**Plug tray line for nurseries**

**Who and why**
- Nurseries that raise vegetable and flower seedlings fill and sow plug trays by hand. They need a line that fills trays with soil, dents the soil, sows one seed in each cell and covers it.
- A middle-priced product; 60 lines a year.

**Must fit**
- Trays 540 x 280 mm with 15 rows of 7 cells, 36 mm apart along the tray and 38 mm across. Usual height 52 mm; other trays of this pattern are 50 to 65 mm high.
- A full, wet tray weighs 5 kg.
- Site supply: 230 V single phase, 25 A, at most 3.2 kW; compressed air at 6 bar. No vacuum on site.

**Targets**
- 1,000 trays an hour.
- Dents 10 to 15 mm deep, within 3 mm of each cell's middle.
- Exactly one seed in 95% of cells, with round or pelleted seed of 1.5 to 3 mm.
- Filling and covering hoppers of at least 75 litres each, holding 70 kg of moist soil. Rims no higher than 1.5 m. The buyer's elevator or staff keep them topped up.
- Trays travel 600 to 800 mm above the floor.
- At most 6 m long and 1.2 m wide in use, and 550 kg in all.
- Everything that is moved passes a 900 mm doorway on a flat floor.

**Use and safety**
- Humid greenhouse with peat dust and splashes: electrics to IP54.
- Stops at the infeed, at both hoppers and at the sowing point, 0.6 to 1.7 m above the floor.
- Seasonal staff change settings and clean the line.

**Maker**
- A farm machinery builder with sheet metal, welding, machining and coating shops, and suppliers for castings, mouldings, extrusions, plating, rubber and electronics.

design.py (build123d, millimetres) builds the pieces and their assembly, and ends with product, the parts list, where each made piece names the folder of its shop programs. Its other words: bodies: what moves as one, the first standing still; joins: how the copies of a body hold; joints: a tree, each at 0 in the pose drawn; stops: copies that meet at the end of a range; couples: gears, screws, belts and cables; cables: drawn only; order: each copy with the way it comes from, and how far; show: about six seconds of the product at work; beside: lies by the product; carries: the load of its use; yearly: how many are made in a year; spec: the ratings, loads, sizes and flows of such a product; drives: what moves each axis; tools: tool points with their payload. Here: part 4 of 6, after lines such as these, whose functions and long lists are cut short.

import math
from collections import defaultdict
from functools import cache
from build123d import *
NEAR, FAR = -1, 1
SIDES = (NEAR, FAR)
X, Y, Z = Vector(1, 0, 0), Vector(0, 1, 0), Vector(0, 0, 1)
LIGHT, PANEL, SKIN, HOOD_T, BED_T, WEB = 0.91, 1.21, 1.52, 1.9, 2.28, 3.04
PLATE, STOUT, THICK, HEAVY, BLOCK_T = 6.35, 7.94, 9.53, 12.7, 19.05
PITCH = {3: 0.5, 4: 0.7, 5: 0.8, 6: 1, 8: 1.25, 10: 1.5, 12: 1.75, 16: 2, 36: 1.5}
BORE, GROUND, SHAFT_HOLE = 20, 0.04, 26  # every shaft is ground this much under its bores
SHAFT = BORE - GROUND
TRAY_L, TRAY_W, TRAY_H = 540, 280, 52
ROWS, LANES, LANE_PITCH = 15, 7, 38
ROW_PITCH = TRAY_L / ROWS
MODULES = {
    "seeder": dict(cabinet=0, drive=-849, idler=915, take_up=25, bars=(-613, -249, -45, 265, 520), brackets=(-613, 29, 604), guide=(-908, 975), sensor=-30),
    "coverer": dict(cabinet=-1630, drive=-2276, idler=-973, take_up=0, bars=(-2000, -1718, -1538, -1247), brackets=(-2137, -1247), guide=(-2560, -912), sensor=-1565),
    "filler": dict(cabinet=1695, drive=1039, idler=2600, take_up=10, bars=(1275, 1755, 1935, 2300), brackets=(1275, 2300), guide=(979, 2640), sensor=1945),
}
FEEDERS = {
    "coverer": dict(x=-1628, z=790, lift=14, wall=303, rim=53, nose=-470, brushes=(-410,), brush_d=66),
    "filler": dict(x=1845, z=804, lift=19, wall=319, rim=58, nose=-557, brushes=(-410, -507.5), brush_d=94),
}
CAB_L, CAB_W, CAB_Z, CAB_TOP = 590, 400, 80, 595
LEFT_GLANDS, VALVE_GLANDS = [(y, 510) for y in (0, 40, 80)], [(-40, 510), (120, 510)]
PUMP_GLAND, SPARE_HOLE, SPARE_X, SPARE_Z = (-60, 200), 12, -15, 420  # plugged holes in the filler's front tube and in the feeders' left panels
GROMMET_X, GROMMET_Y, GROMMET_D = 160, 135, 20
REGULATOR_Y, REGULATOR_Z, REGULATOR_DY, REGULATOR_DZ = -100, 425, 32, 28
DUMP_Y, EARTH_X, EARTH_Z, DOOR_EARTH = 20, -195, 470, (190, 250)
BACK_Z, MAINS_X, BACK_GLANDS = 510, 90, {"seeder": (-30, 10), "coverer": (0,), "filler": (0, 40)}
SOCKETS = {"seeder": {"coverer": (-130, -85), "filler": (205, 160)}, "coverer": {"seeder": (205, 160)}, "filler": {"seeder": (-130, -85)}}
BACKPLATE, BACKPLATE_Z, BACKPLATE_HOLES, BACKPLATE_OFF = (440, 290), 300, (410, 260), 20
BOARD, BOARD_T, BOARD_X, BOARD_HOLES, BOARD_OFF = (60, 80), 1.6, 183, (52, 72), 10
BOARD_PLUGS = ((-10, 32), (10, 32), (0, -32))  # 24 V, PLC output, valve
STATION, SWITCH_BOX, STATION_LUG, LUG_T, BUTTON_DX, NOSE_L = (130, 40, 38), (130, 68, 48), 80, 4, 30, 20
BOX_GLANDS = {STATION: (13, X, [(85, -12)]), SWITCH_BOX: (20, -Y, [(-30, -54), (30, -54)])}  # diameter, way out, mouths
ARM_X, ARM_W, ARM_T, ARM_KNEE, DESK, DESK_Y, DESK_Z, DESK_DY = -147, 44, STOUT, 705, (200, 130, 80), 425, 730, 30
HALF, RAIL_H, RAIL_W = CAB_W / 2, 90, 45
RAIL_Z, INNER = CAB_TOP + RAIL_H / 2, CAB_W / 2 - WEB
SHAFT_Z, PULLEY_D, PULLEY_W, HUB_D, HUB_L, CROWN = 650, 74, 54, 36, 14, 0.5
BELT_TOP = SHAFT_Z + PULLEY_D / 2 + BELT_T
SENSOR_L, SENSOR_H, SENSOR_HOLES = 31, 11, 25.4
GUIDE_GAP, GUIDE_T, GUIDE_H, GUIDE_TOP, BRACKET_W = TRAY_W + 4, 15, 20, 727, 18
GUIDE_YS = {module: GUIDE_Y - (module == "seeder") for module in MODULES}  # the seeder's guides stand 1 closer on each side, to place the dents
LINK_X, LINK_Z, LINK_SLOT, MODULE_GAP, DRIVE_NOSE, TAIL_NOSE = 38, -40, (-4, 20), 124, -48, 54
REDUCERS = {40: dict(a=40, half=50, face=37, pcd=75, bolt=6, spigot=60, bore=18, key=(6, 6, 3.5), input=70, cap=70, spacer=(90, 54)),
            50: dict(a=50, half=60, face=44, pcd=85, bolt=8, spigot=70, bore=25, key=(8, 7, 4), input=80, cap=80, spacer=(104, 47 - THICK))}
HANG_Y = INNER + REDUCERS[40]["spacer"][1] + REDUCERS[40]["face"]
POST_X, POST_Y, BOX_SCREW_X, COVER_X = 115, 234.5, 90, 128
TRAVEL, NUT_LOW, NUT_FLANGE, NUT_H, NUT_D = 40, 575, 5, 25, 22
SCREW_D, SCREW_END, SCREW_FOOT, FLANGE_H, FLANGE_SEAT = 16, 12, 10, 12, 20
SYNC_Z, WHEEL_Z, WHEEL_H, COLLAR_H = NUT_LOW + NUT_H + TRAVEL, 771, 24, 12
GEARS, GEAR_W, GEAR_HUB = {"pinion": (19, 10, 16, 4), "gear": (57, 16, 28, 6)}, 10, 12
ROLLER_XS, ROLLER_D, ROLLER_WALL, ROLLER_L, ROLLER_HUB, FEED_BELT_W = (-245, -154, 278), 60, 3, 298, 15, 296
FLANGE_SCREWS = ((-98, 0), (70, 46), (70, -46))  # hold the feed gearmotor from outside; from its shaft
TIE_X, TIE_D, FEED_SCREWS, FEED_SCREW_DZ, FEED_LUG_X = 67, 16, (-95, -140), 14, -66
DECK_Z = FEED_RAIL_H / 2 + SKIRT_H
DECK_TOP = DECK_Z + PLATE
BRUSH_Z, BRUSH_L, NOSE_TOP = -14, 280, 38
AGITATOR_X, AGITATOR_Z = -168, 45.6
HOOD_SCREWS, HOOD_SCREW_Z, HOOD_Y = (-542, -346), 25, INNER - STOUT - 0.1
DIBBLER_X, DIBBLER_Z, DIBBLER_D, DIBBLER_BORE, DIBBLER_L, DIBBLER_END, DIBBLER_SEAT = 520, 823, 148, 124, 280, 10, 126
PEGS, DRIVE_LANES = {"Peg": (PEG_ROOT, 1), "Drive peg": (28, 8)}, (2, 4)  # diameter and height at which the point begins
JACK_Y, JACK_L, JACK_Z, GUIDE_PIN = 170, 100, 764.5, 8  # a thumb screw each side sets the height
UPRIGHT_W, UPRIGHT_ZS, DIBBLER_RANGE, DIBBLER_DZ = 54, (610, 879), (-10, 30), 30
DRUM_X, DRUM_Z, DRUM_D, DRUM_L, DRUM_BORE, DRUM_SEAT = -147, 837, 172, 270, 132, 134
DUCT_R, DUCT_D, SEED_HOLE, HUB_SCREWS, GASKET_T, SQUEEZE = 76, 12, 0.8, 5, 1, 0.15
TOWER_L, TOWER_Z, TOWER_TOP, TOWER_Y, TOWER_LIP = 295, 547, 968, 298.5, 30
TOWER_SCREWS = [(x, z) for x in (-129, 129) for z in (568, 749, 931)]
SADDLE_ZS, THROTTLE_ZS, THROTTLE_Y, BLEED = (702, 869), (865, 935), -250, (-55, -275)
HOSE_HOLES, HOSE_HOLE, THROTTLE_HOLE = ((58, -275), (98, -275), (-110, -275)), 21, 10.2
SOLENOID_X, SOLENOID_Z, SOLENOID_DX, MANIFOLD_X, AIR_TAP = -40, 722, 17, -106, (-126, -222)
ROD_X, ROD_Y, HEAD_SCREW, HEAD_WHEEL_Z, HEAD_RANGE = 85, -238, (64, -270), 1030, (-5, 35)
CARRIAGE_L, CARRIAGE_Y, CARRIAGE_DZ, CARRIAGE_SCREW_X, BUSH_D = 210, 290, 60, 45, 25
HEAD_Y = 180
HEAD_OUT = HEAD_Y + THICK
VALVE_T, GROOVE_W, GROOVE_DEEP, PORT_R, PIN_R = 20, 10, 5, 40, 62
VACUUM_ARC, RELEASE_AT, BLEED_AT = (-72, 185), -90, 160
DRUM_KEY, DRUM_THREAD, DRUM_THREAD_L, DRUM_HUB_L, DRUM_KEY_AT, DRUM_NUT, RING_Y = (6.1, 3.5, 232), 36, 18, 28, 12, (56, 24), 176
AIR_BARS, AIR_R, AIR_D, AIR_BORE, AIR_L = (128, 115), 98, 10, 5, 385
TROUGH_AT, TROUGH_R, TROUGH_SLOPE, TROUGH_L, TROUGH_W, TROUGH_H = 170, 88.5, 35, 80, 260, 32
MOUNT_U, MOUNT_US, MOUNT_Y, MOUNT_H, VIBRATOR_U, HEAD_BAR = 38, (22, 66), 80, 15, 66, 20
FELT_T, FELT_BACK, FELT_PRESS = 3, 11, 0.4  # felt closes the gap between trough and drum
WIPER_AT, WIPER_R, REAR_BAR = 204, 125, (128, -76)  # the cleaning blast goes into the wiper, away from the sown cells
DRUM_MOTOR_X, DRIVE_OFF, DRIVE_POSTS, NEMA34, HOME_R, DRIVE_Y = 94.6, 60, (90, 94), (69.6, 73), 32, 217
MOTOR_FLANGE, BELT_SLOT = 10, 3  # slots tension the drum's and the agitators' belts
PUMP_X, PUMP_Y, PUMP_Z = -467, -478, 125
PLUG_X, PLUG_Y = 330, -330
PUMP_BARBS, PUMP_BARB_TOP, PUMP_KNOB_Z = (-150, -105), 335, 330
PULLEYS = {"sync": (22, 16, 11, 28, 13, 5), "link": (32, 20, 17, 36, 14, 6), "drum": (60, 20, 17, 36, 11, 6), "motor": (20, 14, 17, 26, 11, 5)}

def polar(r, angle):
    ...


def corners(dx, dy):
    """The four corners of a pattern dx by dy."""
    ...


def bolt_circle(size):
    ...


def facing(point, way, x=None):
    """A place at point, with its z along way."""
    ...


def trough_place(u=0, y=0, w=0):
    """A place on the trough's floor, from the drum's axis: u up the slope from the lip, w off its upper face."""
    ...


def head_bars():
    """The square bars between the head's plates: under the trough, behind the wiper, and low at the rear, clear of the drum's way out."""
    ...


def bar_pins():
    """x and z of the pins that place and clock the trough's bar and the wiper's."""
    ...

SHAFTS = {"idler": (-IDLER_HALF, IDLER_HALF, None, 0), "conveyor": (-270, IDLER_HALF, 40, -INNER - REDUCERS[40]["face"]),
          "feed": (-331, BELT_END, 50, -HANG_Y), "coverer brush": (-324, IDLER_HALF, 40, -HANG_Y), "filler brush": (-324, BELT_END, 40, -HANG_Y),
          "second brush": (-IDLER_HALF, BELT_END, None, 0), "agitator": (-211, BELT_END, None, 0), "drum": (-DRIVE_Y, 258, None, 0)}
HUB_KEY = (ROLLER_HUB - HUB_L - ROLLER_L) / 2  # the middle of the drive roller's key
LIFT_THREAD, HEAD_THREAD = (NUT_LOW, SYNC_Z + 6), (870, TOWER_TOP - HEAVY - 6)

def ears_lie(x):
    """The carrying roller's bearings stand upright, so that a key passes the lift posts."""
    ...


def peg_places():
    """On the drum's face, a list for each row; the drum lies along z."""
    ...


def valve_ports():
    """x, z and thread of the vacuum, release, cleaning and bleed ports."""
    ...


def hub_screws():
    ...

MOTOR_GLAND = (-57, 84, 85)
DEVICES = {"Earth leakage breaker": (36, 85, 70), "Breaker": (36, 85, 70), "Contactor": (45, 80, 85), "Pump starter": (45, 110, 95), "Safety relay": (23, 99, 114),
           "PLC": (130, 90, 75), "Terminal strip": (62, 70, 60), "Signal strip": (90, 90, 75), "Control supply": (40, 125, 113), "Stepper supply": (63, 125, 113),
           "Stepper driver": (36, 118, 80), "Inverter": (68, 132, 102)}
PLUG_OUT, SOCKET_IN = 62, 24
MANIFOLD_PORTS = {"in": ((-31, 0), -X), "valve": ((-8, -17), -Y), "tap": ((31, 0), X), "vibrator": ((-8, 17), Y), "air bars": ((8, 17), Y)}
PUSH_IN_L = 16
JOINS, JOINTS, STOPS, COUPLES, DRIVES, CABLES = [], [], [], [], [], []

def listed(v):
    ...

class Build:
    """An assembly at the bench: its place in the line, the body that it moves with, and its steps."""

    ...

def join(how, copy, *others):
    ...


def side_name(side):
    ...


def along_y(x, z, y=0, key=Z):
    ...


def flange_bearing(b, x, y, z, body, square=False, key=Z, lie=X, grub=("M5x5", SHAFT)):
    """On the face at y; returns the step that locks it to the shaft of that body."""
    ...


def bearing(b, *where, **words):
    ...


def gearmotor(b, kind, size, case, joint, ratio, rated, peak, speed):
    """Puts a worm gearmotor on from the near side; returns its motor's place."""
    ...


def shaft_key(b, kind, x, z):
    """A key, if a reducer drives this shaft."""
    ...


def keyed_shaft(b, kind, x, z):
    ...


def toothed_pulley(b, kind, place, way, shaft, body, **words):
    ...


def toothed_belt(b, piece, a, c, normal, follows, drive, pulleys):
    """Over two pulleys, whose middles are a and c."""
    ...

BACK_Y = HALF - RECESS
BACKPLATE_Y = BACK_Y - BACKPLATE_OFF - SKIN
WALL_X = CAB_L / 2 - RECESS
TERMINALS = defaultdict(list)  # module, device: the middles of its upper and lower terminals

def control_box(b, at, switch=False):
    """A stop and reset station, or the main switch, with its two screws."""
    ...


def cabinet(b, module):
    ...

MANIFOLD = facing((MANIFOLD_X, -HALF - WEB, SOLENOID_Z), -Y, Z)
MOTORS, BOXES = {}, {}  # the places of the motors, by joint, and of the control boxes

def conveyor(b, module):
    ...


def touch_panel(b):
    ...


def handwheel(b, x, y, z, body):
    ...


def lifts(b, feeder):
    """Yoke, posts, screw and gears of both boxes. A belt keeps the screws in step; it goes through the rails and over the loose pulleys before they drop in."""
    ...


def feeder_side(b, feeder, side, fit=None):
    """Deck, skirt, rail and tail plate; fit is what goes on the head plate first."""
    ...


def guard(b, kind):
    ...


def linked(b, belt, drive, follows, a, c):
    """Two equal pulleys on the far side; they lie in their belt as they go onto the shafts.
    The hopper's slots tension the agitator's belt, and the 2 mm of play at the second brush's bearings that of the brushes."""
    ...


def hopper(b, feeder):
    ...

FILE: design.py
def feeder_unit(b, feeder):
    f, lift = FEEDERS[feeder], f"{feeder} lift"
    place = Pos(f["x"], 0, f["z"])
    u = b.group("feeder", place, lift)
    feed, brush = f"{feeder} feed", f"{feeder} brush"
    rollers = list(zip((feed, f"{feeder} carrying roller", f"{feeder} tail roller"), ROLLER_XS))
    brushes = list(zip((brush, f"{feeder} second brush"), f["brushes"]))
    shafts, locks = [(*r, 0) for r in rollers] + [(*r, BRUSH_Z) for r in brushes], []

    def drives(side):
        locks.extend(flange_bearing(side, x, -INNER, z, body, key=-Z, lie=ears_lie(x)) for body, x, z in shafts[1:2] + shafts[4:])
        drive, x = side.group("feed drive"), ROLLER_XS[0]
        drive.put("Feed reducer flange", Pos(x, -INNER, 0))
        drive.put("Feed reducer spacer", facing((x, -INNER - THICK, 0), -Y, X), -Y)
        MOTORS[feed] = gearmotor(drive, "Feed", 50, facing((x, -HANG_Y, 0), -X, -Z), feed, 40, 44, 88, 210)
        drive.screws("Flat screw M8x60", [(x + dx, -INNER, dz) for dx, dz in bolt_circle(50)], Y)
        side.add(drive, -Y, 100)
        side.screws("Cap screw M8x20", [(x + dx, -INNER - THICK, dz) for dx, dz in FLANGE_SCREWS], -Y)
        x = f["brushes"][0]
        side.put("Brush reducer spacer", facing((x, -INNER, BRUSH_Z), -Y, X), -Y)
        MOTORS[brush] = gearmotor(side, "Brush", 40, facing((x, -HANG_Y, BRUSH_Z), -X, -Z), brush, 15, 18, 36, 560)
        side.screws("Hex bolt M6x70", [(x + dx, STOUT - INNER, BRUSH_Z + dz) for dx, dz in bolt_circle(40)], Y)

    u.add(feeder_side(u, feeder, NEAR, drives))
    bed = u.group("bed")
    sheet = bed.put("Feed bed", Pos())
    join("weld", sheet, *bed.several("Tie bar", [along_y(s * TIE_X, 0, -INNER) for s in SIDES], Y, 420))
    u.add(bed, Y, 420)
    u.screws("Button screw M8x16", [(s * TIE_X, -HALF, 0) for s in SIDES], -Y)
    tubes = []
    for body, x in rollers:
        roller = u.group(body.removeprefix(f"{feeder} ") + " assembly", body=body)
        kind, hub, bore = ("feed", "Drive roller hub", REDUCERS[50]["bore"]) if body == feed else ("idler", "Roller hub", BORE)
        roller.put(f"{kind.capitalize()} shaft", along_y(x, 0))
        barrel, hubs = roller.group("barrel"), [facing((x, s * ROLLER_L / 2, 0), -Y * s, Z) for s in SIDES]
        tubes.append(barrel.put("Drive roller tube" if body == feed else "Roller tube", along_y(x, 0)))
        join("press", tubes[-1], *(barrel.put(hub, at, Y * s, 30) for s, at in zip(SIDES, hubs)))
        if body == feed:
            tubes[0], steel = barrel.put("Roller lagging", along_y(x, 0), Y, 330), tubes[0]
            join("glue", tubes[0], steel)
            roller.put("Roller key", along_y(x, bore / 2 - REDUCERS[50]["key"][2], HUB_KEY), Z, 20)
        roller.add(barrel, Y, 460)
        for at in hubs:
            roller.set_screw("M8x8", at * Rot(0, 0, 90), -HUB_L / 2, bore - GROUND)
        shaft_key(roller, kind, x, 0)
        u.add(roller, Y, 600)
        u.joint(body, "hinge", lift, (x, 0, 0), -Y)
    belt = u.put("Feed belt", facing((ROLLER_XS[0], 0, 0), Y, X), Y, 460)
    COUPLES.extend({"follows": body, "drive": feed, "between": [tube, tubes[0]], "belt": belt} for (body, _), tube in zip(rollers[1:], tubes[1:]))
    for body, x in brushes:
        roller = u.group(body.removeprefix(f"{feeder} ") + " assembly", body=body)
        keyed_shaft(roller, brush if body == brush else "second brush", x, BRUSH_Z)
        roller.put(f"{feeder.capitalize()} brush", along_y(x, BRUSH_Z), Y, 460)
        for s in SIDES:
            roller.set_screw("M6x8", along_y(x, BRUSH_Z), s * (BRUSH_L + HUB_L) / 2, SHAFT)
        u.add(roller, Y, 600)
        u.joint(body, "hinge", lift, (x, 0, BRUSH_Z), -Y)
    u.add(feeder_side(u, feeder, FAR), Y, 160)
    u.screws("Button screw M8x16", [(s * TIE_X, HALF, 0) for s in SIDES], Y)
    for body, x, z in shafts:
        bearing(u, x, INNER, z, body, key=-Z, lie=ears_lie(x))
    bearing(u, ROLLER_XS[2], -INNER, 0, rollers[2][0], key=-Z)
    for lock in locks:
        lock(u)
    if len(brushes) > 1:
        hood = u.group("hood")
        shell = hood.put("Brush hood", Pos())
        for s in SIDES:
            hood.clinch(4, shell, [(x, s * (HOOD_Y - HOOD_T), HOOD_SCREW_Z) for x in HOOD_SCREWS], -Y * s)
        u.add(hood, Z, 110)
        for s in SIDES:
            u.screws("Button screw M4x12", [(x, s * INNER, HOOD_SCREW_Z) for x in HOOD_SCREWS], Y * s)
        linked(u, "Brush belt", brush, brushes[1][0], *((x, BRUSH_Z) for _, x in brushes))
        guard(u, "brush")
    b.add(u, Z, 320)
    u = b.seen(place, lift)
    u.screws("Button screw M8x20", [(x, y, DECK_TOP) for x, y in corners(2 * POST_X, 2 * POST_Y)], Z)
    hopper(u, feeder)
    linked(u, "Agitator belt", feed, f"{feeder} agitator", (ROLLER_XS[0], 0), (AGITATOR_X, DECK_TOP + AGITATOR_Z))
    guard(u, "agitator")


JACKS = [f"dibbler {side_name(side)} jack" for side in SIDES]

def dibbler(b):
    d, face = b.group("dibbler", along_y(DIBBLER_X, DIBBLER_Z, key=X), "dibbler"), DIBBLER_L / 2 + DIBBLER_END
    drum = d.put("Dibbler drum", Pos())
    for row in peg_places():
        join("press", drum, *d.step([d.copy("Drive peg" if k in DRIVE_LANES else "Peg", at) for k, at in enumerate(row)], Plane(row[0]).z_dir, 20))
    ends = {s: d.put("Dibbler end", facing((0, 0, s * face), -Z * s), Z * s) for s in SIDES}
    join("press", drum, *ends.values())
    axle = d.put("Dibbler axle", Pos(), Z, 420, "dibbler height")
    for s in SIDES:
        place = facing((0, 0, s * face), -Z * s)
        inner, outer = d.step([d.copy("Dibbler bearing inner ring", place, "dibbler height"), d.copy("Dibbler bearing outer ring", place)], Z * s, 70)
        join("press", inner, axle)
        join("press", outer, ends[s])
        join("press", d.seen(d.at.inverse() * b.at).put("Axle slide", Pos(DIBBLER_X, s * (HALF - STOUT / 2), DIBBLER_Z), Y * s, 20, "dibbler height"), axle)
    b.add(d, Z, 200)
    for s, jack in zip(SIDES, JACKS):  # a shoulder screw guides each slide in its upright, with play, and the knob alone clamps it
        b.put("Dibbler jack screw", Pos(DIBBLER_X, s * JACK_Y, JACK_Z + JACK_L), Z, 160, jack)
        b.screws("Shoulder screw", [(DIBBLER_X, s * HALF, DIBBLER_Z - DIBBLER_DZ)], Y * s, "dibbler height")
        knob = b.put("Dibbler knob", facing((DIBBLER_X, s * (HALF + PLATE), DIBBLER_Z), Y * s), Y * s, 40, "dibbler height")
    b.joint("dibbler height", "slide", "frame", (DIBBLER_X, 0, DIBBLER_Z), Z, range=list(DIBBLER_RANGE), holds_by=[knob, "Upright-2"],
            after={jack: 360 * DIBBLER_RANGE[0] / PITCH[6] for jack in JACKS})
    for s, jack in zip(SIDES, JACKS):
        b.joint(jack, "screw", "dibbler height", (DIBBLER_X, s * JACK_Y, DIBBLER_Z), -Z, pitch=PITCH[6], range=[360 * mm / PITCH[6] for mm in (JACK_Z - DIBBLER_Z - BORE, DIBBLER_RANGE[1])],
                after={"dibbler height": DIBBLER_RANGE[1]}, comes_out=True)
    b.joint("dibbler", "hinge", "dibbler height", (DIBBLER_X, 0, DIBBLER_Z), Y)


# Pegs and seed holes meet the cells' middles; the light beam times the drum
TRAY_X = DIBBLER_X + 0.75 * ROW_PITCH + 50 * ROW_PITCH
DRUM_PHASE = 270 - 8 * 360 / ROWS + (TRAY_X - DRUM_X) % ROW_PITCH * 360 / TRAY_L
KEYWAY = Vector(polar(1, DRUM_PHASE)[0], 0, polar(1, DRUM_PHASE)[1])  # in line with a row of holes and with the home mark
KEY_FLOOR = BORE - 2 * DRUM_KEY[1]


def seed_drum(h):
    """The drum on its shaft, with the valve hub in its near end."""
    d, end = h.group("drum", along_y(0, 0, key=KEYWAY), "seed drum"), DRUM_L / 2
    drum = d.put("Seed drum", Pos())
    join("press", d.put("Valve hub", Pos(0, 0, -end), -Z, 30), drum)
    d.put("Drum gasket", Pos(0, 0, end), Z, 20)
    hub = Pos(0, 0, end + GASKET_T - SQUEEZE)
    flange = d.put("Drive hub", hub, Z, 30)
    join("press", d.put("Drive pin", hub * facing((KEY_FLOOR / 2 + 0.3, 0, DRUM_KEY_AT), X), path=[(14, 0, 0), (0, 0, 40)]), flange)
    d.screws("Cap screw M5x20", [(x, y, hub.position.Z + 8) for x, y in hub_screws()], Z)
    d.put("Drum nut", Pos(0, 0, RING_Y), Z, 30)
    d.put("Drum shaft", Pos(), Z, 500)
    d.put("Thrust ring", Pos(0, 0, RING_Y), Z, 100)
    return d


def seeding_head(b, tower_shell):
    h = b.group("head", Pos(DRUM_X, 0, DRUM_Z), "head height")
    bars, valve_y = head_bars(), -DRUM_L / 2 - VALVE_T
    plate = h.put("Near drum plate", Pos(0, -HEAD_Y - THICK / 2, 0))
    join("press", plate, *h.several("Valve dowel", [along_y(s * PIN_R, 0, -HEAD_OUT) for s in SIDES], Y, 30))
    # The set screws stand in the keyway. The near bearing's is locked 1 mm off its floor, and lets the shaft slide
    bearing(h, 0, -HEAD_OUT, 0, "seed drum", key=KEYWAY, grub=("M5x6", KEY_FLOOR + 2))
    blocks = []
    for s in SIDES:
        carriage = h.group(("lower", "upper")[s > 0] + " carriage", Pos(0, 0, s * CARRIAGE_DZ))
        blocks.append(carriage.put("Carriage block", Pos()))
        join("press", blocks[-1], *carriage.several("Rod bush", [Pos(k * ROD_X, ROD_Y, BLOCK_T / 2 * s - 10 * s) for k in SIDES], Z * s, 30))
        if s > 0:
            nut = carriage.put("Lift nut", facing((*HEAD_SCREW, -BLOCK_T / 2), -Z), -Z)
            join("press", nut, blocks[-1])
        h.add(carriage, -Y)
    h.screws("Cap screw M8x25", [(x, -HEAD_Y, z) for x, z in corners(2 * CARRIAGE_SCREW_X, 2 * CARRIAGE_DZ)], Y)
    h.several("Valve spring", [facing((s * PIN_R, -HEAD_Y, 0), Y) for s in SIDES], Y, 50)
    valve = h.group("valve")
    disc = valve.put("Valve plate", along_y(0, 0, -DRUM_L / 2, X))
    for x, z, thread in valve_ports():
        join("press", valve.put(f"Insert M{thread}", facing((x, valve_y, z), -Y), -Y, 20), disc)
        valve.put(f"Hose tail M{thread}", facing((x, valve_y, z), -Y), -Y, 20)
    h.add(valve, Y)
    h.add(seed_drum(h), Y, 500)
    trough, wiper = h.group("trough"), h.group("wiper", bars[1])
    trough.put("Head bar", bars[0])
    up = Plane(trough_place()).z_dir
    trough.several("Trough foot", [trough_place(0, s * MOUNT_Y, -SKIN - MOUNT_H) for s in SIDES], up, 20)
    trough.several("Flat screw M5x20", [trough_place(MOUNT_U, s * MOUNT_Y, -SKIN - MOUNT_H) for s in SIDES], up, 24)
    mounts = [(u, s * MOUNT_Y) for u in MOUNT_US for s in SIDES]
    trough.several("Rubber mount", [trough_place(u, y, -SKIN - MOUNT_H) for u, y in mounts], up, 20)
    chute = trough.group("chute", trough_place())
    sheet = chute.put("Trough", Pos())
    join("glue", sheet, chute.put("Trough lip", Pos(), -Z, 20), *(chute.put("Cheek seal", Pos(0, s * (TROUGH_W + FELT_T) / 2, 0), Y * s, 20) for s in SIDES))
    trough.add(chute, up, 30)
    trough.put("Vibrator", trough_place(VIBRATOR_U, 0, -SKIN), -up, 40)
    # These five screws shake, and get thread locker
    trough.several("Button screw M5x8", [trough_place(u, y) for u, y in (*mounts, (VIBRATOR_U, 0))], up, 15)
    wiper.put("Head bar", Pos())
    wiper.put("Wiper brush", Pos(0, 0, HEAD_BAR / 2), Z)
    wiper.screws("Cap screw M5x16", [(0, s * MOUNT_Y, HEAD_BAR / 2 + 5) for s in SIDES], Z)
    for group in (trough, wiper):
        h.add(group, -X, 120)
    h.put("Head bar", bars[2], X)
    ends, air = [(at.position.X, at.position.Z) for at in bars], [polar(AIR_R, a) for a in AIR_BARS]
    join("press", plate, *h.several("Bar pin", [facing((x, -HEAD_OUT, z), Y) for x, z in bar_pins()], -Y, 120))
    h.screws("Button screw M8x25", [(x, -HEAD_OUT, z) for x, z in ends], -Y)
    far = h.put("Far drum plate", Pos(0, HEAD_Y + THICK / 2, 0), Y, 90)
    join("press", far, *h.several("Bar pin", [facing((x, HEAD_OUT, z), -Y) for x, z in bar_pins()], Y, 20))
    h.screws("Button screw M8x25", [(x, HEAD_OUT, z) for x, z in ends], Y)
    BOXES["head"] = control_box(h, bars[2] * facing((0, 0, HEAD_BAR / 2), Z, Y))
    h.several("Air bar", [facing((x, -HEAD_Y, z), Y, (-x, 0, -z)) for x, z in air], Y, 400)
    h.screws("Button screw M6x20", [(x, -HEAD_OUT, z) for x, z in air], -Y)
    for piece, (x, z) in zip(("Push-in tee", "Push-in fitting"), air):
        h.put(piece, facing((x, AIR_L - HEAD_Y, z), Y, -X), Y, 30)
    bearing(h, 0, HEAD_OUT, 0, "seed drum", key=KEYWAY, grub=("M5x8", KEY_FLOOR))
    wheel = along_y(0, 0, DRIVE_Y, KEYWAY)
    big = h.put("Drum pulley", wheel, Y, body="seed drum")
    h.set_screw("M6x12", wheel, PULLEYS["drum"][4] / 2, KEY_FLOOR, "seed drum")
    h.several("Hex standoff M6x60", [facing((x, HEAD_OUT, z), Y) for x, z in corners(*DRIVE_POSTS)], Y, 20)
    drive, y = h.group("drive"), HEAD_OUT + DRIVE_OFF + WEB
    spots = [Vector(DRUM_MOTOR_X + x, y, z) for x, z in corners(NEMA34[0], NEMA34[0])]
    drive.clinch(5, drive.put("Drive guard", Pos(0, y, 0)), [p - Y * WEB for p in spots], -Y)
    motor = facing((DRUM_MOTOR_X, y, 0), Y, -X)
    pair = drive.step([drive.copy("Drum motor", motor), drive.copy("Drum motor rotor", motor, "drum rotor")], Y)
    drive.screws("Cap screw M5x16", [p + Y * MOTOR_FLANGE for p in spots], Y)
    small, lock = toothed_pulley(drive, "motor", along_y(DRUM_MOTOR_X, 0, DRIVE_Y, -X), -Y, 13.98, "drum rotor")
    lock()
    drive.put("Home switch", facing((0, y, HOME_R), Y), Y, 20)
    h.add(drive, Y, 80)
    h.screws("Button screw M6x12", [(x, y, z) for x, z in corners(*DRIVE_POSTS)], Y)
    h.screws("Shaft knob", [(0, SHAFTS["drum"][1], 0)], Y, "seed drum")
    middle = DRIVE_Y + PULLEYS["drum"][4] + 1 + PULLEYS["drum"][2] / 2
    toothed_belt(h, "Drum belt", (0, middle, 0), (DRUM_MOTOR_X, middle, 0), Y, "drum rotor", "seed drum", [big, small])
    h.joint("seed drum", "hinge", "head height", (0, 0, 0), Y)
    h.joint("drum rotor", "hinge", "head height", (DRUM_MOTOR_X, 0, 0), Y)
    DRIVES.append({"joint": "seed drum", "by": pair, "rated": 8, "peak": 12, "speed": 120})
    MOTORS["seed drum"] = h.at * motor
    b.add(h, path=[(0, 110, 0), (0, 0, 300)])

    t = b.seen(Pos(DRUM_X, 0, 0))
    t.several("Guide rod", [Pos(s * ROD_X, ROD_Y, TOWER_Z + HEAVY) for s in SIDES], Z, 430)
    t.screws("Flat screw M8x25", [(s * ROD_X, ROD_Y, TOWER_Z) for s in SIDES], -Z)
    collar = facing((*HEAD_SCREW, TOWER_TOP - HEAVY - COLLAR_H - 0.1), Z, -Y)
    t.put("Shaft collar", collar, -Y, 60, "head screw")
    screw = t.put("Head screw", Pos(*HEAD_SCREW, 0), Z, 130, "head screw")
    t.set_screw("M6x6", collar, COLLAR_H / 2, SCREW_D, "head screw")
    handwheel(t, *HEAD_SCREW, HEAD_WHEEL_Z, "head screw")
    t.joint("head screw", "hinge", "frame", (*HEAD_SCREW, 0), Z, range=[-180 * HEAD_RANGE[1], -180 * HEAD_RANGE[0]])
    t.joint("head height", "slide", "frame", (0, ROD_Y, DRUM_Z), Z, range=list(HEAD_RANGE))
    COUPLES.append({"follows": "head height", "drive": "head screw", "ratio": -PITCH[SCREW_D] / 360, "between": [nut, screw]})
    STOPS.extend({"joint": "head height", "at": at, "between": [block, tower_shell]} for at, block in zip(HEAD_RANGE, blocks))
    cover = t.group("cover")
    cover.put("Tower cover", Pos(0, -TOWER_Y, 0))
    cover.several("Hose saddle", [facing((0, -TOWER_Y, z), Y, X) for z in SADDLE_ZS], Y, 20)
    cover.screws("Button screw M5x12", [(0, -TOWER_Y - SKIN, z) for z in SADDLE_ZS], -Y)
    t.add(cover, -Y, 40)
    t.screws("Button screw M5x8", [(x, -TOWER_Y - SKIN, z) for x, z in TOWER_SCREWS], -Y)


def pump(b):
    p = b.seen(Pos(PUMP_X, PUMP_Y, 0))
    parts = [p.copy(piece, Pos()) for piece in ("Pump base", "Pump body", "Pump filter", "Pump guard", "Pump motor")]
    parts += [p.copy("Pump rotor", Pos(), "pump"), p.copy("Pump valve cap", facing((-200, 0, 235), -X)), p.copy("Pump knob", facing((-52, 0, 235), X)),
              p.copy("Pump gauge", facing((-150, -42, 222), -Y)), p.copy("Pump relief knob", Pos(sum(PUMP_BARBS) / 2, -20, PUMP_KNOB_Z))]
    p.step(parts, -Y, 200)
    p.joint("pump", "hinge", "frame", (0, 0, PUMP_Z), X)
    DRIVES.append({"joint": "pump", "by": [parts[4], parts[5]], "rated": 2.7, "peak": 5.5, "speed": 8400})
    return parts


line = Build("")
for module in ("filler", "seeder", "coverer"):
    cabinet(Build(module, Pos(MODULES[module]["cabinet"], 0, 0), steps=line.steps), module)
    unit = Build(module, steps=line.steps)
    tower_shell = conveyor(unit, module)
    if module in FEEDERS:
        lifts(unit, module)
        feeder_unit(unit, module)
    else:
        dibbler(unit)
        seeding_head(unit, tower_shell)
        touch_panel(unit)
for module in ("coverer", "seeder"):
    for side in SIDES:
        spot = Vector(MODULES[module]["idler"] + LINK_X, side * INNER, SHAFT_Z + LINK_Z)
        line.screws("Button screw M8x30", [spot], Y * side)
        line.screws("Washer M8", [spot - Y * side * 2 * STOUT], -Y * side)
        line.screws("Nut M8", [spot - Y * side * (2 * STOUT + 1.6)], -Y * side)
PUMP = pump(line)
line.put("Tray", Pos(TRAY_X, 0, BELT_TOP), X, 500, "tray")
TRAY_RUN, TRAY_OFF = 4300, 5200
line.put("Mains plug", facing((PLUG_X, PLUG_Y, 0), Z, -Y), -Y, 200)
# The three conveyors carry the tray by friction, one after the other, and it turns the dibbler as it passes under it.
line.joint("tray", "slide", "frame", (TRAY_X, 0, BELT_TOP), -X, range=[0, TRAY_OFF], comes_out=True, after={"dibbler height": 15})


# ---------------------------------------------------------------- cables and hoses
# 230 V, 25 A (3 x 2.5 mm2): plug, lockable main switch, RCBO. From the RCBO: the 24 V supply (0.5 A), and contactors 1 and 2 in series.
# 230 V switched, 19 A at rated load: from contactor 2 to the seeder's terminal strip; from there its 48 V supply (2 A), the pump's starter
#   (3 A, white lead), and by a pale power link (3 x 1.5 mm2, 7 A) each feeder's 10 A breaker, two inverters (3 A each) and 48 V supply (1 A).
#   Each power link runs from a socket on the seeder to an inlet on the feeder, so that no bare pin is ever live.
# 48 V, 10 A, one supply a cabinet: stepper driver 1 to the conveyor motor and its encoder (4 A, black cable); in the seeder
#   stepper driver 2 to the drum motor (5 A, black cable).
# 3 x 230 V, 2.5 A, from each inverter: inverter 1 to the feed motor, inverter 2 to the brush motor (1.4 A each, white cables).
# 24 V, 5 A: PLC, touch panel, safety relay, coils, the main air valve (0.13 A), and the valve board, which switches the blast valve (0.13 A).
#   PLC inputs: three light beams and the drum's home switch. A pale signal link (18 x 0.34 mm2, screened) joins each feeder's signal strip to the
#   seeder's: 24 V 2 cores, stop loop 4, reset 2, light beam 1, step and direction 4, RS-485 2.
# Stop: the four stop buttons lie in series on both channels of the safety relay, the head's directly, the other three by the signal strips.
#   The relay drops both contactors and the main air valve, and resets only if the mirror contacts of both contactors have closed.
# Earth: from each terminal strip to a stud of its own in the back panel and in the door, and by a core of its cable to each motor.

UP, DOWN = 1, -1
BLACK_LEAD, WHITE_LEAD, PALE_LEAD, RED_TUBE, CLEAR_HOSE = "black rubber", "white plastic", "#b9b4a8 plastic", "#d8553c plastic", "#c9b4ae plastic"
MAINS_WIRE, LOW_WIRE, EARTH_WIRE = "#6b4226 plastic", "#2a4fa8 plastic", "#7fae2a plastic"
LOOM_Z, LOOM_Y, OVER_Z = BACKPLATE_Z + 8, 25, BACKPLATE_Z + 160  # wires run between the rows, in front of them and over them


def by(point, way=None, body="frame"):
    """A point that a cable passes."""
    return body, Vector(point), way and Vector(way).normalized()


def backward(route):
    return [(body, point, way and -way) for body, point, way in route[::-1]]


def cable(d, finish, *route):
    stations = [s for part in route for s in (part if isinstance(part, list) else [part])]
    through = []
    for k, (body, point, way) in enumerate(stations):
        legs = [(b[1] - a[1]).normalized() for a, b in zip(stations[max(k - 1, 0):k + 1], stations[max(k, 1):k + 2])]
        through.append([body, [round(c, 1) for c in point], [round(c, 3) + 0.0 for c in way or sum(legs, Vector()).normalized()]])
    CABLES.append({"d": d, "finish": finish, "through": through})


USED = defaultdict(int)


def terminal(module, device, end, k=0):
    """The next free terminal at that end of a device."""
    USED[module, device, end, k] += 1
    n, (w, _, d) = USED[module, device, end, k] - 1, DEVICES[device]
    return TERMINALS[module, device][k][end] + Vector((n % 2 - 0.5) * w / 2, (0, 1, -1, 2, -2)[n // 2] * d / 7, 0)


def into(module, device, end, k=0, r=20):
    """From the front of the rows into a terminal."""
    p = terminal(module, device, end, k)
    return [by((p.X, LOOM_Y + 20, p.Z + end * r), Y), by(p + Vector(0, -r, end * r), Y), by(p, -Z * end)]


def jumper(module, a, c, finish=LOW_WIRE, d=3):
    """Between two devices of one backplate: (device, end, number)."""
    p, q = terminal(module, *a), terminal(module, *c)
    way, r = X * math.copysign(1, q.X - p.X), min(abs(q.X - p.X) / 2, 16)
    if a[1] == c[1] and abs(p.Z - q.Z) < 60:
        z = (OVER_Z if p.Z > LOOM_Z else LOOM_Z) if a[1] == UP else LOOM_Z
    else:
        z = LOOM_Z
    run = [by((p.X + way.X * r, p.Y, z), way), by((q.X - way.X * r, q.Y, z), way)] if r == 16 and abs(q.X - p.X) > 60 else [by(((p.X + q.X) / 2, (p.Y + q.Y) / 2, z), way)] * (a[1] == c[1])
    cable(d, finish, by(p, Z * a[1]), run, by(q, -Z * c[1]))


def gland(module, side, y, z):
    """In through a gland of a side wall."""
    x = MODULES[module]["cabinet"]
    return [by((x + side * (WALL_X + 28), y, z), -X * side), by((x + side * (WALL_X - 14), y, z), -X * side)]


def inward(module, side, y, z, device, end, k=0, r=26):
    """Through a gland, along the wall and across the front, to a terminal."""
    tail, x = into(module, device, end, k, r), MODULES[module]["cabinet"] + side * 225
    level, front = tail[0][1].Z, -10 + min(y, 0)
    across = [by((x, (y + front) / 2, (z + level) / 2 + math.copysign(10, z - level)))] if abs(z - level) > 100 or y > 40 else []
    return gland(module, side, y, z) + across + [by((tail[0][1].X + side * 45, front, level), -X * side)] * (abs(tail[0][1].X - x) > 80) + tail


def from_above(module, start, device):
    """From a point under the roof to an upper terminal: straight down to the top row, or in front of it to the lower row."""
    if TERMINALS[module, device][0][UP].Z < LOOM_Z:
        tail = into(module, device, UP)
        return [by((start[0], 70, start[2]), -Y), by(((start[0] + tail[0][1].X) / 2, -25, 410)), *tail]
    p = terminal(module, device, UP)
    return [by(((start[0] + p.X) / 2, (start[1] + p.Y) / 2 - 30, (start[2] + OVER_Z) / 2 + 5)), by(p + Z * 14, -Z), by(p, -Z)]


def from_behind(module, x, device):
    """In through a gland of the back panel, to a terminal."""
    x += MODULES[module]["cabinet"]
    return [by((x, BACK_Y + 32, BACK_Z), -Y), by((x, BACK_Y - 16, BACK_Z), -Y), *from_above(module, (x, BACK_Y - 16, BACK_Z), device)]


def box_end(name, body="frame", size=STATION, k=0):
    """Out of a gland of a control box."""
    at, (_, way, mouths) = BOXES[name], BOX_GLANDS[size]
    return by((at * Pos(*mouths[k], size[2] / 2)).position, (at * Pos(way)).position - at.position, body)


def motor_end(joint, point, way, body):
    return by((MOTORS[joint] * Pos(*point)).position, (MOTORS[joint] * Pos(*way)).position - MOTORS[joint].position, body)


STEPPER_LOOPS = {"seeder": [(-663, -228, 577), (-580, -180, 511), (-454, -70, 487)], "filler": [(1178, -220, 510), (1216, -170, 440), (1280, -110, 388), (1322, -60, 450)],
                 "coverer": [(-2390, -232, 602), (-2296, -215, 578), (-2120, -120, 545)]}

for module, m in MODULES.items():
    x, seeder = m["cabinet"], module == "seeder"
    cable(8, BLACK_LEAD, motor_end(f"{module} conveyor", (36, 0, 95), X, "frame"), [by(p) for p in STEPPER_LOOPS[module]],
          inward(module, NEAR, *LEFT_GLANDS[0], "Stepper driver", UP))
    for s in SIDES:  # from the light beam down between belt and rail, and through the roof
        eye, hole, y, z = m["sensor"] + SENSOR_L / 2, x + GROMMET_X, s * GROMMET_Y, GUIDE_TOP - GUIDE_H - SENSOR_H / 2
        drop = max(hole, eye + 30)
        back = [by((drop, y, 625), -Z), by((drop - 16, y, 608), -X), by((hole + 14, y, 611), -X)] * (drop > hole)
        cable(4, BLACK_LEAD, by((eye, s * GUIDE_YS[module], z), X), by((drop - 16, s * GUIDE_YS[module], z), X), by((drop, s * (GUIDE_YS[module] - 2), z - 18), -Z), back,
              by((hole, y, CAB_TOP + 2), -Z), by((hole, y, CAB_TOP - 20), -Z), from_above(module, (hole, y, CAB_TOP - 20), "PLC" if seeder else "Signal strip"))
    for pair in SOCKETS[module].values():
        for dx, device, finish in zip(pair, ("Terminal strip", "Signal strip"), (MAINS_WIRE, LOW_WIRE)):
            start = (x + dx, BACK_Y - SOCKET_IN, BACK_Z)
            cable(6, finish, by(start, -Y), from_above(module, start, device))
    lug, strip = Vector(x + EARTH_X + 20, BACK_Y - PANEL - 3, EARTH_Z), into(module, "Terminal strip", UP)
    cable(3.5, EARTH_WIRE, by(lug, X), by(lug + Vector(16, -30, 0), -Y), [by((x - 190, 30, EARTH_Z - 5), -Y), by((x - 170, -10, 380), -Z)] * seeder, strip[0 if seeder else 2:])
    lug, strip, hung = Vector(x + DOOR_EARTH[0] + 20, SKIN + 3 - HALF, DOOR_EARTH[1]), into(module, "Terminal strip", DOWN), f"{module} door"
    cable(3.5, EARTH_WIRE, by(lug, X, hung), by(lug + Vector(14, 30, -10), Y, hung), by((x + 205, -80, 150), Y), by((x + 100, -20, 150), -X), strip)
    if seeder:
        continue
    for k, joint in enumerate((f"{module} feed", f"{module} brush")):
        start, (y, z) = motor_end(joint, MOTOR_GLAND, -X, f"{module} lift"), LEFT_GLANDS[1 + k]
        g = start[1] - X * (21, 30)[k]
        loop = [by(g + Vector(-8, 2, -30), (0, 0.2, -1), start[0]), by((g.X, -320, g.Z - 78), Y, start[0]), by((g.X, -280, g.Z - 80), Y, start[0])]
        if g.X > x - WALL_X - 60:  # round the brush motor, in front of the cabinet
            loop += [by((g.X - 24, -234, g.Z - 82), (-1, 1, 0), start[0]), by((g.X - 78, -212, g.Z - 88), -X, start[0])]
        cable(8, WHITE_LEAD, start, loop, by((x - WALL_X - 75 - 14 * k, -120, z + 15), Y), by((x - WALL_X - 75 - 14 * k, y - 50, z), Y), inward(module, NEAR, y, z, "Inverter", UP, k))
        jumper(module, ("Breaker", DOWN), ("Inverter", UP, k), MAINS_WIRE, 4)
        jumper(module, ("Signal strip", DOWN), ("Inverter", UP, k))
    jumper(module, ("Terminal strip", UP), ("Breaker", UP), MAINS_WIRE, 4)
    jumper(module, ("Breaker", DOWN), ("Stepper supply", DOWN), MAINS_WIRE, 4)
    jumper(module, ("Stepper supply", UP), ("Stepper driver", UP), d=4)
    jumper(module, ("Signal strip", DOWN), ("Stepper driver", DOWN))
    f, lift = FEEDERS[module], f"{module} lift"
    cable(7, BLACK_LEAD, box_end(f"{module} hopper", lift), by((f["x"] - 115, 215, f["z"] + 230), -Z, lift), by((f["x"] - 70, 300, f["z"] + DECK_Z), -Z, lift),
          by((f["x"] - 70, 350, 580)), from_behind(module, BACK_GLANDS[module][0], "Signal strip"))

cable(7, BLACK_LEAD, box_end("filler rail"), [by(p) for p in ((2275, -218, 595), (2230, -140, 545), (2080, 200, 540), (1930, 300, 490), (1780, 300, 495))], from_behind("filler", BACK_GLANDS["filler"][1], "Signal strip"))
for a, c in ((("Earth leakage breaker", DOWN), ("Contactor", DOWN)), (("Earth leakage breaker", DOWN), ("Control supply", UP)), (("Contactor", UP), ("Contactor", UP, 1)),
             (("Contactor", DOWN, 1), ("Terminal strip", UP)), (("Terminal strip", UP), ("Stepper supply", UP)), (("Terminal strip", UP), ("Pump starter", DOWN))):
    jumper("seeder", a, c, MAINS_WIRE, 4)
for a, c in ((("Control supply", UP), ("PLC", DOWN)), (("Control supply", UP), ("Safety relay", DOWN)), (("Control supply", UP), ("Signal strip", UP)),
             (("Signal strip", UP), ("Safety relay", DOWN)), (("Signal strip", UP), ("PLC", DOWN)), (("Safety relay", DOWN), ("PLC", DOWN)), (("PLC", UP), ("Pump starter", UP))):
    jumper("seeder", a, c)
for k in (0, 1):
    jumper("seeder", ("Safety relay", UP), ("Contactor", UP, k))  # coil
    jumper("seeder", ("Safety relay", DOWN), ("Contactor", DOWN, k))  # mirror contact
    jumper("seeder", ("Stepper supply", UP), ("Stepper driver", UP, k))
    jumper("seeder", ("PLC", DOWN), ("Stepper driver", UP, k))


def board_plug(k):
    """Out of a terminal block of the valve board."""
    x, y = BOARD_PLUGS[k]
    p = Vector(BOARD_X + x, BACKPLATE_Y + SKIN - BOARD_OFF - BOARD_T, BACKPLATE_Z + y)
    return [by(p, -Y), by((p.X, 90, p.Z), -Y)]


for k, (device, end) in enumerate((("Control supply", UP), ("PLC", DOWN))):
    cable(4, LOW_WIRE, board_plug(k), by((BOARD_X - 50, LOOM_Y - 10 * k, LOOM_Z), -X), into("seeder", device, end))

# The pump's lead and the links lie on the floor. The mains lead hangs over the near rail and down to its plug
cable(10, BLACK_LEAD, by((PLUG_X, PLUG_Y - 6, 15), Y), [by(p) for p in ((315, -280, 12), (280, -222, 90), (274, -212, 270), (274, -212, 430), (262, -212, 560), (245, -212, 660))],
      by((275, -196, 698), (1, 0.3, 0)), [by(p) for p in ((320, -214, 660), (345, -205, 520), (365, -120, 300), (380, -10, 250), (395, 60, 320), (355, 160, 420), (385, 215, 510))],
      backward([box_end("seeder rail", size=SWITCH_BOX)]))
cable(10, BLACK_LEAD, box_end("seeder rail", size=SWITCH_BOX, k=1), [by(p) for p in ((320, 270, 545), (220, 320, 555), (120, 300, 530))], from_behind("seeder", MAINS_X, "Earth leakage breaker"))
cable(8, WHITE_LEAD, by((PUMP_X + 105, PUMP_Y - 66, 212), -Y), [by(p) for p in ((-320, -580, 200), (-230, -570, 182), (-188, -510, 100), (-140, -360, 5), (30, -310, 4), (233, -240, 4), (370, -190, 20), (385, -110, 120))],
      inward("seeder", FAR, *PUMP_GLAND, "Pump starter", DOWN))
LINKS = {"filler": [(300, 335, 480), (432, 300, 397), (472, 220, 258), (563, 140, 87), (690, 140, 8), (800, 140, 6), (950, 130, 25), (1091, 150, 123), (1234, 220, 243), (1357, 290, 380), (1490, 335, 480)],
         "coverer": [(-190, 330, 475), (-330, 330, 330), (-520, 320, 100), (-700, 300, 10), (-1100, 300, 10), (-1280, 330, 150), (-1390, 335, 430)]}
for module, points in LINKS.items():
    for k in (0, 1):  # power and signals, side by side
        ends = [(MODULES[a]["cabinet"] + SOCKETS[a][c][k], BACK_Y + PLUG_OUT, BACK_Z) for a, c in (("seeder", module), (module, "seeder"))]
        cable(9 + k, PALE_LEAD, by(ends[0], Y), [by((x, y + 6 * k, z + 12 * k)) for x, y, z in points], by(ends[1], -Y))

# To the seeding head, with slack for its lift
HEAD, GUARD_Y = "head height", HEAD_OUT + DRIVE_OFF + WEB
cable(8, BLACK_LEAD, motor_end("seed drum", (0, -52, 66), -Y, HEAD), by((DRUM_X + 60, 318, 560)), by((-250, 290, 470), -X), by((-400, 140, 495), -Y), inward("seeder", NEAR, *LEFT_GLANDS[1], "Stepper driver", UP, 1))
cable(4, BLACK_LEAD, by((DRUM_X, GUARD_Y + 38, DRUM_Z + HOME_R), Y, HEAD), by((DRUM_X - 40, GUARD_Y + 70, DRUM_Z), -Z, HEAD), by((DRUM_X - 50, 300, 580)), by((-270, 270, 500), -X), by((-375, 160, 510), -Y),
      inward("seeder", NEAR, *LEFT_GLANDS[2], "PLC", UP))
cable(7, BLACK_LEAD, box_end("head", HEAD), by((DRUM_X + 152, HEAD_Y, DRUM_Z - 50), Y, HEAD), by((10, 290, 700)), by((10, 290, 550)),
      from_behind("seeder", BACK_GLANDS["seeder"][1], "Safety relay"))
cable(7, BLACK_LEAD, by((ARM_X + ARM_W, DESK_Y, DESK_Z - NOSE_L), -Z), by((-60, 380, 560)), from_behind("seeder", BACK_GLANDS["seeder"][0], "PLC"))


def in_tower(x, y, z, way=None, body="frame"):
    return by((DRUM_X + x, y, z), way, body)


def tower_hole(k, dx=0):
    """Down through the tower's bottom plate."""
    return [in_tower(HOSE_HOLES[k][0] + dx, HOSE_HOLES[k][1], z, -Z) for z in (TOWER_Z + HEAVY + 4, TOWER_Z - 4)]


PORT_Y, TAIL_Y = -HALF - WEB - 12, -DRUM_L / 2 - VALVE_T - 32
cable(4, BLACK_LEAD, in_tower(SOLENOID_X + 48, -HALF - WEB - 28, SOLENOID_Z, -Y), in_tower(-20, -255, 670), in_tower(-85, -270, 615), tower_hole(2, 4), by((-310, -240, 490)), by((-385, -130, 510), Y),
      gland("seeder", NEAR, *VALVE_GLANDS[0]), by((-100, -30, 470)), by((BOARD_X - 20, 10, 300)), backward(board_plug(2)))
cable(5, BLACK_LEAD, by((-WALL_X - 28, DUMP_Y, REGULATOR_Z - 48), -X), by((-360, 80, 430)), inward("seeder", NEAR, *VALVE_GLANDS[1], "Safety relay", UP))

# Vacuum and blow air from the pump to the valve plate. The pump's own valves set both, and the bleed valve trims the vacuum
for k, (z, y, straight) in enumerate(((DRUM_Z + PORT_R, 17 - TOWER_Y, 48), (DRUM_Z - PORT_R, -257, 26))):
    r, barb, dx = TAIL_Y - straight - y, Vector(PUMP_X + PUMP_BARBS[k], PUMP_Y, PUMP_BARB_TOP), 40 * k
    cable(14, CLEAR_HOSE, in_tower(0, TAIL_Y, z, -Y, HEAD), in_tower(0, TAIL_Y - straight, z, -Y, HEAD), in_tower(0, y, z - r, -Z, HEAD), in_tower(0, y, SADDLE_ZS[0] - 10, -Z) if k == 0 else in_tower(60, -268, 650), tower_hole(k),
          by((-130 + dx, -280, 388 - dx)), by((-229 + dx / 2, -290, 227 - 1.7 * dx)), by((-430, -320 - dx / 2, 90 - dx / 2), -X), by((barb.X - 30, -340 - dx / 2, 260)),
          by(barb + Vector(-30, 120, 90), Z), by(barb + Vector(-15, 60, 150), -Y), by(barb + Z * 85, -Z), by(barb, -Z))
x, z = polar(DUCT_R, BLEED_AT)
cable(6, CLEAR_HOSE, in_tower(*BLEED, TOWER_TOP - 16, -Z), in_tower(BLEED[0] + 3, BLEED[1], DRUM_Z + CARRIAGE_DZ, -Z, HEAD),
      in_tower(BLEED[0], -235, DRUM_Z + z, Y, HEAD), in_tower(x, TAIL_Y, DRUM_Z + z, Y, HEAD))


def manifold(port):
    (x, y), way = MANIFOLD_PORTS[port]
    return in_tower(*(MANIFOLD * Pos(x, y, 12)).position, (MANIFOLD * Pos(way)).position - MANIFOLD.position)


# Compressed air: to the regulator, which is set to 2 bar, and the main valve, which is open only while the line runs; on to the manifold, which feeds
# the blast valve (a blast as each duct passes the wiper), the tap, and the throttles of the vibrator and the air bars
cable(8, RED_TUBE, by((-WALL_X - 150, REGULATOR_Y, REGULATOR_Z), -X), [by(p) for p in ((-510, -100, 385), (-590, -100, 302), (-745, -80, 150), (-890, 60, 8), (-980, 200, 4), (-1100, 120, 4), (-1050, -40, 4))])
cable(6, RED_TUBE, by((-WALL_X - 27, REGULATOR_Y + 38, REGULATOR_Z), Y), by((-WALL_X - 11, DUMP_Y - 20, REGULATOR_Z), Y))
cable(6, RED_TUBE, by((-WALL_X - 11, DUMP_Y + 20, REGULATOR_Z), Y), by((-330, DUMP_Y + 46, 435), -X), by((-362, 0, 455), -Y), by((-375, -110, 470), -Y), by((-330, -240, 470)),
      backward(tower_hole(2, -4)), in_tower(-120, -245, 630), backward([manifold("in")]))
cable(6, RED_TUBE, manifold("valve"), in_tower(-76, -220, 690, -Z), in_tower(-58, -220, 670, X), in_tower(SOLENOID_X, PORT_Y, SOLENOID_Z - 20, Z))
x, z = polar(DUCT_R, WIPER_AT)
cable(6, RED_TUBE, in_tower(SOLENOID_X, PORT_Y, SOLENOID_Z + 20, Z), in_tower(SOLENOID_X, -240, SOLENOID_Z + 43, -Y), in_tower(SOLENOID_X, -270, DRUM_Z + z - 14, Z, HEAD),
      in_tower(SOLENOID_X - 10, -246, DRUM_Z + z + 8, (-0.6, 1, 0), HEAD), in_tower(x, -200, DRUM_Z + z, Y, HEAD), in_tower(x, TAIL_Y, DRUM_Z + z, Y, HEAD))  # its loop pays out as the head rises
cable(4, RED_TUBE, manifold("tap"), in_tower(-120, -216, 790, Z), in_tower(*AIR_TAP, TOWER_TOP - 2 * HEAVY, Z), in_tower(*AIR_TAP, TOWER_TOP - 7, Z))
for k, (port, z) in enumerate(zip(("vibrator", "air bars"), THROTTLE_ZS)):
    cable(4, RED_TUBE, manifold(port), in_tower(-137, -240 + 10 * k, 750, Z), in_tower(-122, THROTTLE_Y + 6 * k, z - 18, Z), in_tower(7 - TOWER_L / 2, THROTTLE_Y, z, -X))
OUT_X, nozzle = -TOWER_L / 2 - 12, (Pos(DRUM_X, 0, DRUM_Z) * trough_place(VIBRATOR_U, -32, -SKIN - 12)).position
cable(4, RED_TUBE, in_tower(OUT_X, THROTTLE_Y + 16, THROTTLE_ZS[0], Y), in_tower(OUT_X - 14, -155, THROTTLE_ZS[0] - 40, Y), by(nozzle + Vector(-18, -42, -8), Y, HEAD), by(nozzle, Y, HEAD))
(x, z), (x2, z2), y = *(polar(AIR_R, a) for a in AIR_BARS), AIR_L - HEAD_Y
cable(4, RED_TUBE, in_tower(OUT_X, THROTTLE_Y + 16, THROTTLE_ZS[1], Y), in_tower(OUT_X, -160, THROTTLE_ZS[1], Y), in_tower(OUT_X, 150, THROTTLE_ZS[1], Y, HEAD),
      in_tower(x - PUSH_IN_L, y + 11, DRUM_Z + z, X, HEAD))
cable(4, RED_TUBE, in_tower(x, y + PUSH_IN_L, DRUM_Z + z, Y, HEAD), in_tower(x - 4, y + 40, DRUM_Z + z - 2, Y, HEAD), in_tower((x + x2) / 2, y + 56, DRUM_Z + (z + z2) / 2, None, HEAD),
      in_tower(x2 + 4, y + 40, DRUM_Z + z2 + 2, -Y, HEAD), in_tower(x2, y + PUSH_IN_L, DRUM_Z + z2, -Y, HEAD))

# ---------------------------------------------------------------- the pieces

RED, GREY, BLUE, BLACK, ZINC = "#861527 paint", "#a3a8a8 paint", "#14306e paint", "black paint", "zinc steel"
S235, S355, DC01, ALU, INOX, POM = "mild steel S235", "structural steel S355", "steel DC01", "aluminium 6061-T6", "stainless steel 304", "acetal (POM)"
CONVEYOR_DRIVE = "worm gearbox NMRV040 15:1 with NEMA 23 closed-loop stepper motor 48 V 4 A 3 N m and encoder"
FEED_DRIVE = "worm gearbox NMRV050 40:1 with frame 63 three-phase motor 230 V 250 W"
BRUSH_DRIVE = "worm gearbox NMRV040 15:1 with frame 63 three-phase motor 230 V 250 W"
DRUM_DRIVE = "NEMA 34 stepper motor 48 V 5 A 4.5 N m"
PUMP_SET = "dry rotary vane vacuum and pressure pump set with motor 230 V 400 W, 60 kPa, filter, valves and gauge"
STOP_STATION = "slim control station 24 V, IP65, with emergency stop button 2 NC, reset button 1 NO and cable gland"
MAIN_SWITCH = "enclosed main switch 2-pole 230 V 32 A, lockable, IP65, with two cable glands"


def made(folder, material, finish, **words):
    return {"folder": folder, "material": material, "finish": finish, **words}


def bought(name, finish=None, material=None, grams=None, threads=None, **words):
    given = {"bought": name, "finish": finish, "material": material, "grams": grams, "threads": threads, **words}
    return {key: value for key, value in given.items() if value}


def thread(male, d, a, b, pitch=None):
    return [{"male": male, "d": d, "pitch": pitch or PITCH[d], "from": listed(a), "to": listed(b)}]


def stem(d, z0, z1, pitch=None):
    return thread(True, d, (0, 0, z0), (0, 0, z1), pitch)


def socket(d, z0, z1, pitch=None):
    return thread(False, d, (0, 0, z0), (0, 0, z1), pitch)


def radial(d, hub, bore, *zs):
    return [t for z in zs for t in thread(False, d, (hub / 2, 0, z), (bore / 2, 0, z))]


def reducer_threads(size):
    g = REDUCERS[size]
    return [t for s in SIDES for x, z in bolt_circle(size) for t in thread(False, g["bolt"], (x, s * g["face"], z), (x, s * (g["face"] - 14), z))]

def pulley_threads(kind):
    _, bore, _, hub, hub_l, screw = PULLEYS[kind]
    return radial(screw, hub, bore, hub_l / 2)


def gear_threads(kind):
    _, bore, hub, screw = GEARS[kind]
    return radial(screw, hub, bore, GEAR_HUB / 2)


SENSOR_THREADS = [t for s in SIDES for t in thread(False, 3, (s * SENSOR_HOLES / 2, 0, -SENSOR_H / 2), (s * SENSOR_HOLES / 2, 0, SENSOR_H / 2))]

PIECES = {
    "Post": made("post", S235, GREY),
    "Hinge post": made("hinge_post", S235, GREY),
    "Long tube": made("long_tube", S235, GREY),
    "Front tube": made("front_tube", S235, GREY),
    "Cross tube": made("cross_tube", S235, GREY),
    "Frame boss": made("frame_boss", S235, GREY),
    "Roof": made("roof", DC01, GREY),
    "Floor": made("floor", DC01, GREY),
    "Left panel": made("left_panel", DC01, GREY),
    "Right panel": made("right_panel", DC01, GREY),
    "Seeder left panel": made("seeder_left_panel", DC01, GREY),
    "Seeder right panel": made("seeder_right_panel", DC01, GREY),
    "Back panel": made("back_panel", DC01, GREY),
    "Filler back panel": made("filler_back_panel", DC01, GREY),
    "Seeder back panel": made("seeder_back_panel", DC01, GREY),
    "Rebate": made("rebate", DC01, GREY),
    "Seeder rebate": made("seeder_rebate", DC01, GREY),
    "Rod guide": made("tab", S235, RED),
    "Door": made("door", DC01, RED),
    "Seeder door": made("seeder_door", DC01, RED),
    "Door header": made("door_header", DC01, RED),
    "Latch cam": made("latch_cam", S235, ZINC),
    "Backplate": made("backplate", "galvanised steel DX51D", ZINC),
    "Valve board": made("valve_board", "FR4", "green plastic"),
    "Panel arm": made("panel_arm", S235, RED),
    "Seeder near rail": made("seeder_near_rail", S235, RED),
    "Seeder far rail": made("seeder_far_rail", S235, RED),
    "Seeder slider": made("seeder_slider", ALU, "aluminium"),
    "Seeder guide": made("seeder_guide", ALU, "aluminium"),
    "Coverer near rail": made("coverer_near_rail", S235, RED),
    "Coverer far rail": made("coverer_far_rail", S235, RED),
    "Coverer slider": made("coverer_slider", ALU, "aluminium"),
    "Coverer guide": made("coverer_guide", ALU, "aluminium"),
    "Filler near rail": made("filler_near_rail", S235, RED),
    "Filler far rail": made("filler_far_rail", S235, RED),
    "Filler slider": made("filler_slider", ALU, "aluminium"),
    "Filler guide": made("filler_guide", ALU, "aluminium"),
    "Reducer plate": made("reducer_plate", S235, ZINC),
    "Bearing plate": made("bearing_plate", S235, ZINC),
    "Tail plate": made("tail_plate", S235, ZINC),
    "Module link": made("module_link", S235, ZINC),
    "Jack block": made("jack_block", S235, RED),
    "Jack lug": made("jack_lug", S235, ZINC),
    "Cross bar": made("cross_bar", ALU, "aluminium"),
    "Guide bracket": made("guide_bracket", S355, ZINC),
    "Run-out ledge": made("run_out_ledge", ALU, "aluminium"),
    "Nip bar": made("nip_bar", ALU, "aluminium"),
    "Idler shaft": made("idler_shaft", "steel C45", ZINC),
    "Conveyor shaft": made("conveyor_shaft", "steel C45", ZINC),
    "Feed shaft": made("feed_shaft", "steel C45", ZINC),
    "Coverer brush shaft": made("coverer_brush_shaft", "steel C45", ZINC),
    "Filler brush shaft": made("filler_brush_shaft", "steel C45", ZINC),
    "Second brush shaft": made("second_brush_shaft", "steel C45", ZINC),
    "Agitator shaft": made("agitator_shaft", "steel C45", ZINC),
    "Drum shaft": made("drum_shaft", "steel C45", ZINC),
    "Belt pulley": made("belt_pulley", ALU, "aluminium"),
    "Lift box": made("lift_box", S235, RED),
    "Lift top plate": made("lift_top_plate", S235, RED),
    "Lift bottom plate": made("lift_bottom_plate", S235, RED),
    "Lift cover": made("lift_cover", DC01, RED),
    "Post sleeve": made("post_sleeve", "cast iron", "cast iron"),
    "Screw flange": made("screw_flange", POM, "black plastic"),
    "Spindle flange": made("spindle_flange", POM, "black plastic"),
    "Thrust bush": made("thrust_bush", "phosphor bronze", "bronze"),
    "Lift nut": made("lift_nut", "phosphor bronze", "bronze", threads=socket(SCREW_D, NUT_FLANGE, NUT_FLANGE - NUT_H)),
    "Yoke": made("yoke", S235, ZINC),
    "Lift post": made("lift_post", "steel C45", "chrome"),
    "Coverer lift post": made("coverer_lift_post", "steel C45", "chrome"),
    "Guide rod": made("guide_rod", "steel C45", "chrome"),
    "Tie bar": made("tie_bar", S235, ZINC),
    "Lift screw": made("lift_screw", "steel C45", "blackened steel", threads=stem(SCREW_D, *LIFT_THREAD)),
    "Lift spindle": made("lift_spindle", "steel C45", "blackened steel"),
    "Head screw": made("head_screw", "steel C45", "blackened steel", threads=stem(SCREW_D, *HEAD_THREAD)),
    "Feeder near rail": made("feeder_near_rail", S235, RED),
    "Feeder far rail": made("feeder_far_rail", S235, RED),
    "Feeder tail plate": made("feeder_tail_plate", S235, ZINC),
    "Coverer near head plate": made("coverer_near_head_plate", S235, ZINC),
    "Coverer hopper near side": made("coverer_hopper_near_side", DC01, RED),
    "Coverer far head plate": made("coverer_far_head_plate", S235, ZINC),
    "Coverer hopper far side": made("coverer_hopper_far_side", DC01, RED),
    "Coverer hopper end": made("coverer_hopper_end", DC01, RED),
    "Filler near head plate": made("filler_near_head_plate", S235, ZINC),
    "Filler hopper near side": made("filler_hopper_near_side", DC01, RED),
    "Filler far head plate": made("filler_far_head_plate", S235, ZINC),
    "Filler hopper far side": made("filler_hopper_far_side", DC01, RED),
    "Filler hopper end": made("filler_hopper_end", DC01, RED),
    "Deck": made("deck", S235, ZINC),
    "Skirt bar": made("skirt_bar", ALU, "aluminium"),
    "Feed bed": made("feed_bed", DC01, ZINC),
    "Roller tube": made("roller_tube", S235, ZINC),
    "Drive roller tube": made("drive_roller_tube", S235, ZINC),
    "Roller hub": made("roller_hub", S235, ZINC),
    "Drive roller hub": made("drive_roller_hub", S235, ZINC),
    "Feed reducer spacer": made("feed_reducer_spacer", ALU, "aluminium"),
    "Feed reducer flange": made("feed_reducer_flange", ALU, "aluminium"),
    "Brush reducer spacer": made("brush_reducer_spacer", ALU, "aluminium"),
    "Bearing pad": made("bearing_pad", S235, RED),
    "Gate": made("gate", S235, RED),
    "Brush hood": made("brush_hood", DC01, RED),
    "Agitator guard": made("agitator_guard", DC01, RED),
    "Guard back": made("guard_back", DC01, RED),
    "Brush guard": made("brush_guard", DC01, RED),
    "Dibbler drum": made("dibbler_drum", POM, "#8d9190 plastic"),
    "Dibbler end": made("dibbler_end", POM, "white plastic"),
    "Peg": made("peg", POM, "black plastic"),
    "Drive peg": made("drive_peg", POM, "black plastic"),
    "Dibbler axle": made("dibbler_axle", "steel C45", ZINC),
    "Upright": made("upright", S235, RED),
    "Upright lug": made("upright_lug", S235, RED),
    "Axle slide": made("axle_slide", S235, RED),
    "Tower": made("tower", S235, RED),
    "Tower top plate": made("tower_top_plate", S235, RED),
    "Tower bottom plate": made("tower_bottom_plate", S235, RED),
    "Tower doubler": made("tower_doubler", ALU, "aluminium"),
    "Tower cover": made("tower_cover", DC01, RED),
    "Carriage block": made("carriage_block", ALU, "aluminium"),
    "Near drum plate": made("near_drum_plate", ALU, "aluminium"),
    "Far drum plate": made("far_drum_plate", ALU, "aluminium"),
    "Head bar": made("head_bar", ALU, "aluminium"),
    "Seed drum": made("seed_drum", ALU, "aluminium"),
    "Valve hub": made("valve_hub", ALU, "aluminium"),
    "Drive hub": made("drive_hub", ALU, "aluminium", threads=stem(DRUM_THREAD, DRUM_HUB_L, DRUM_HUB_L - DRUM_THREAD_L)),
    "Drum nut": made("drum_nut", POM, "black plastic", threads=socket(DRUM_THREAD, -DRUM_NUT[1], 0)),
    "Thrust ring": made("thrust_ring", INOX, "stainless steel"),
    "Drum gasket": made("drum_gasket", "rubber NBR", "black rubber"),
    "Valve plate": made("valve_plate", POM, "white plastic"),
    "Valve spring": made("valve_spring", INOX, "stainless steel"),
    "Air bar": made("air_bar", INOX, "stainless steel"),
    "Trough": made("trough", INOX, "stainless steel"),
    "Trough foot": made("trough_foot", ALU, "aluminium"),
    "Trough lip": made("trough_lip", "felt", "#d8d4c8 felt"),
    "Cheek seal": made("cheek_seal", "felt", "#d8d4c8 felt"),
    "Drive guard": made("drive_guard", S235, RED),
    "Conveyor reducer": bought(CONVEYOR_DRIVE, BLUE, "aluminium", 1400, reducer_threads(40)),
    "Conveyor worm wheel": bought(CONVEYOR_DRIVE, "bronze", "bronze", 550),
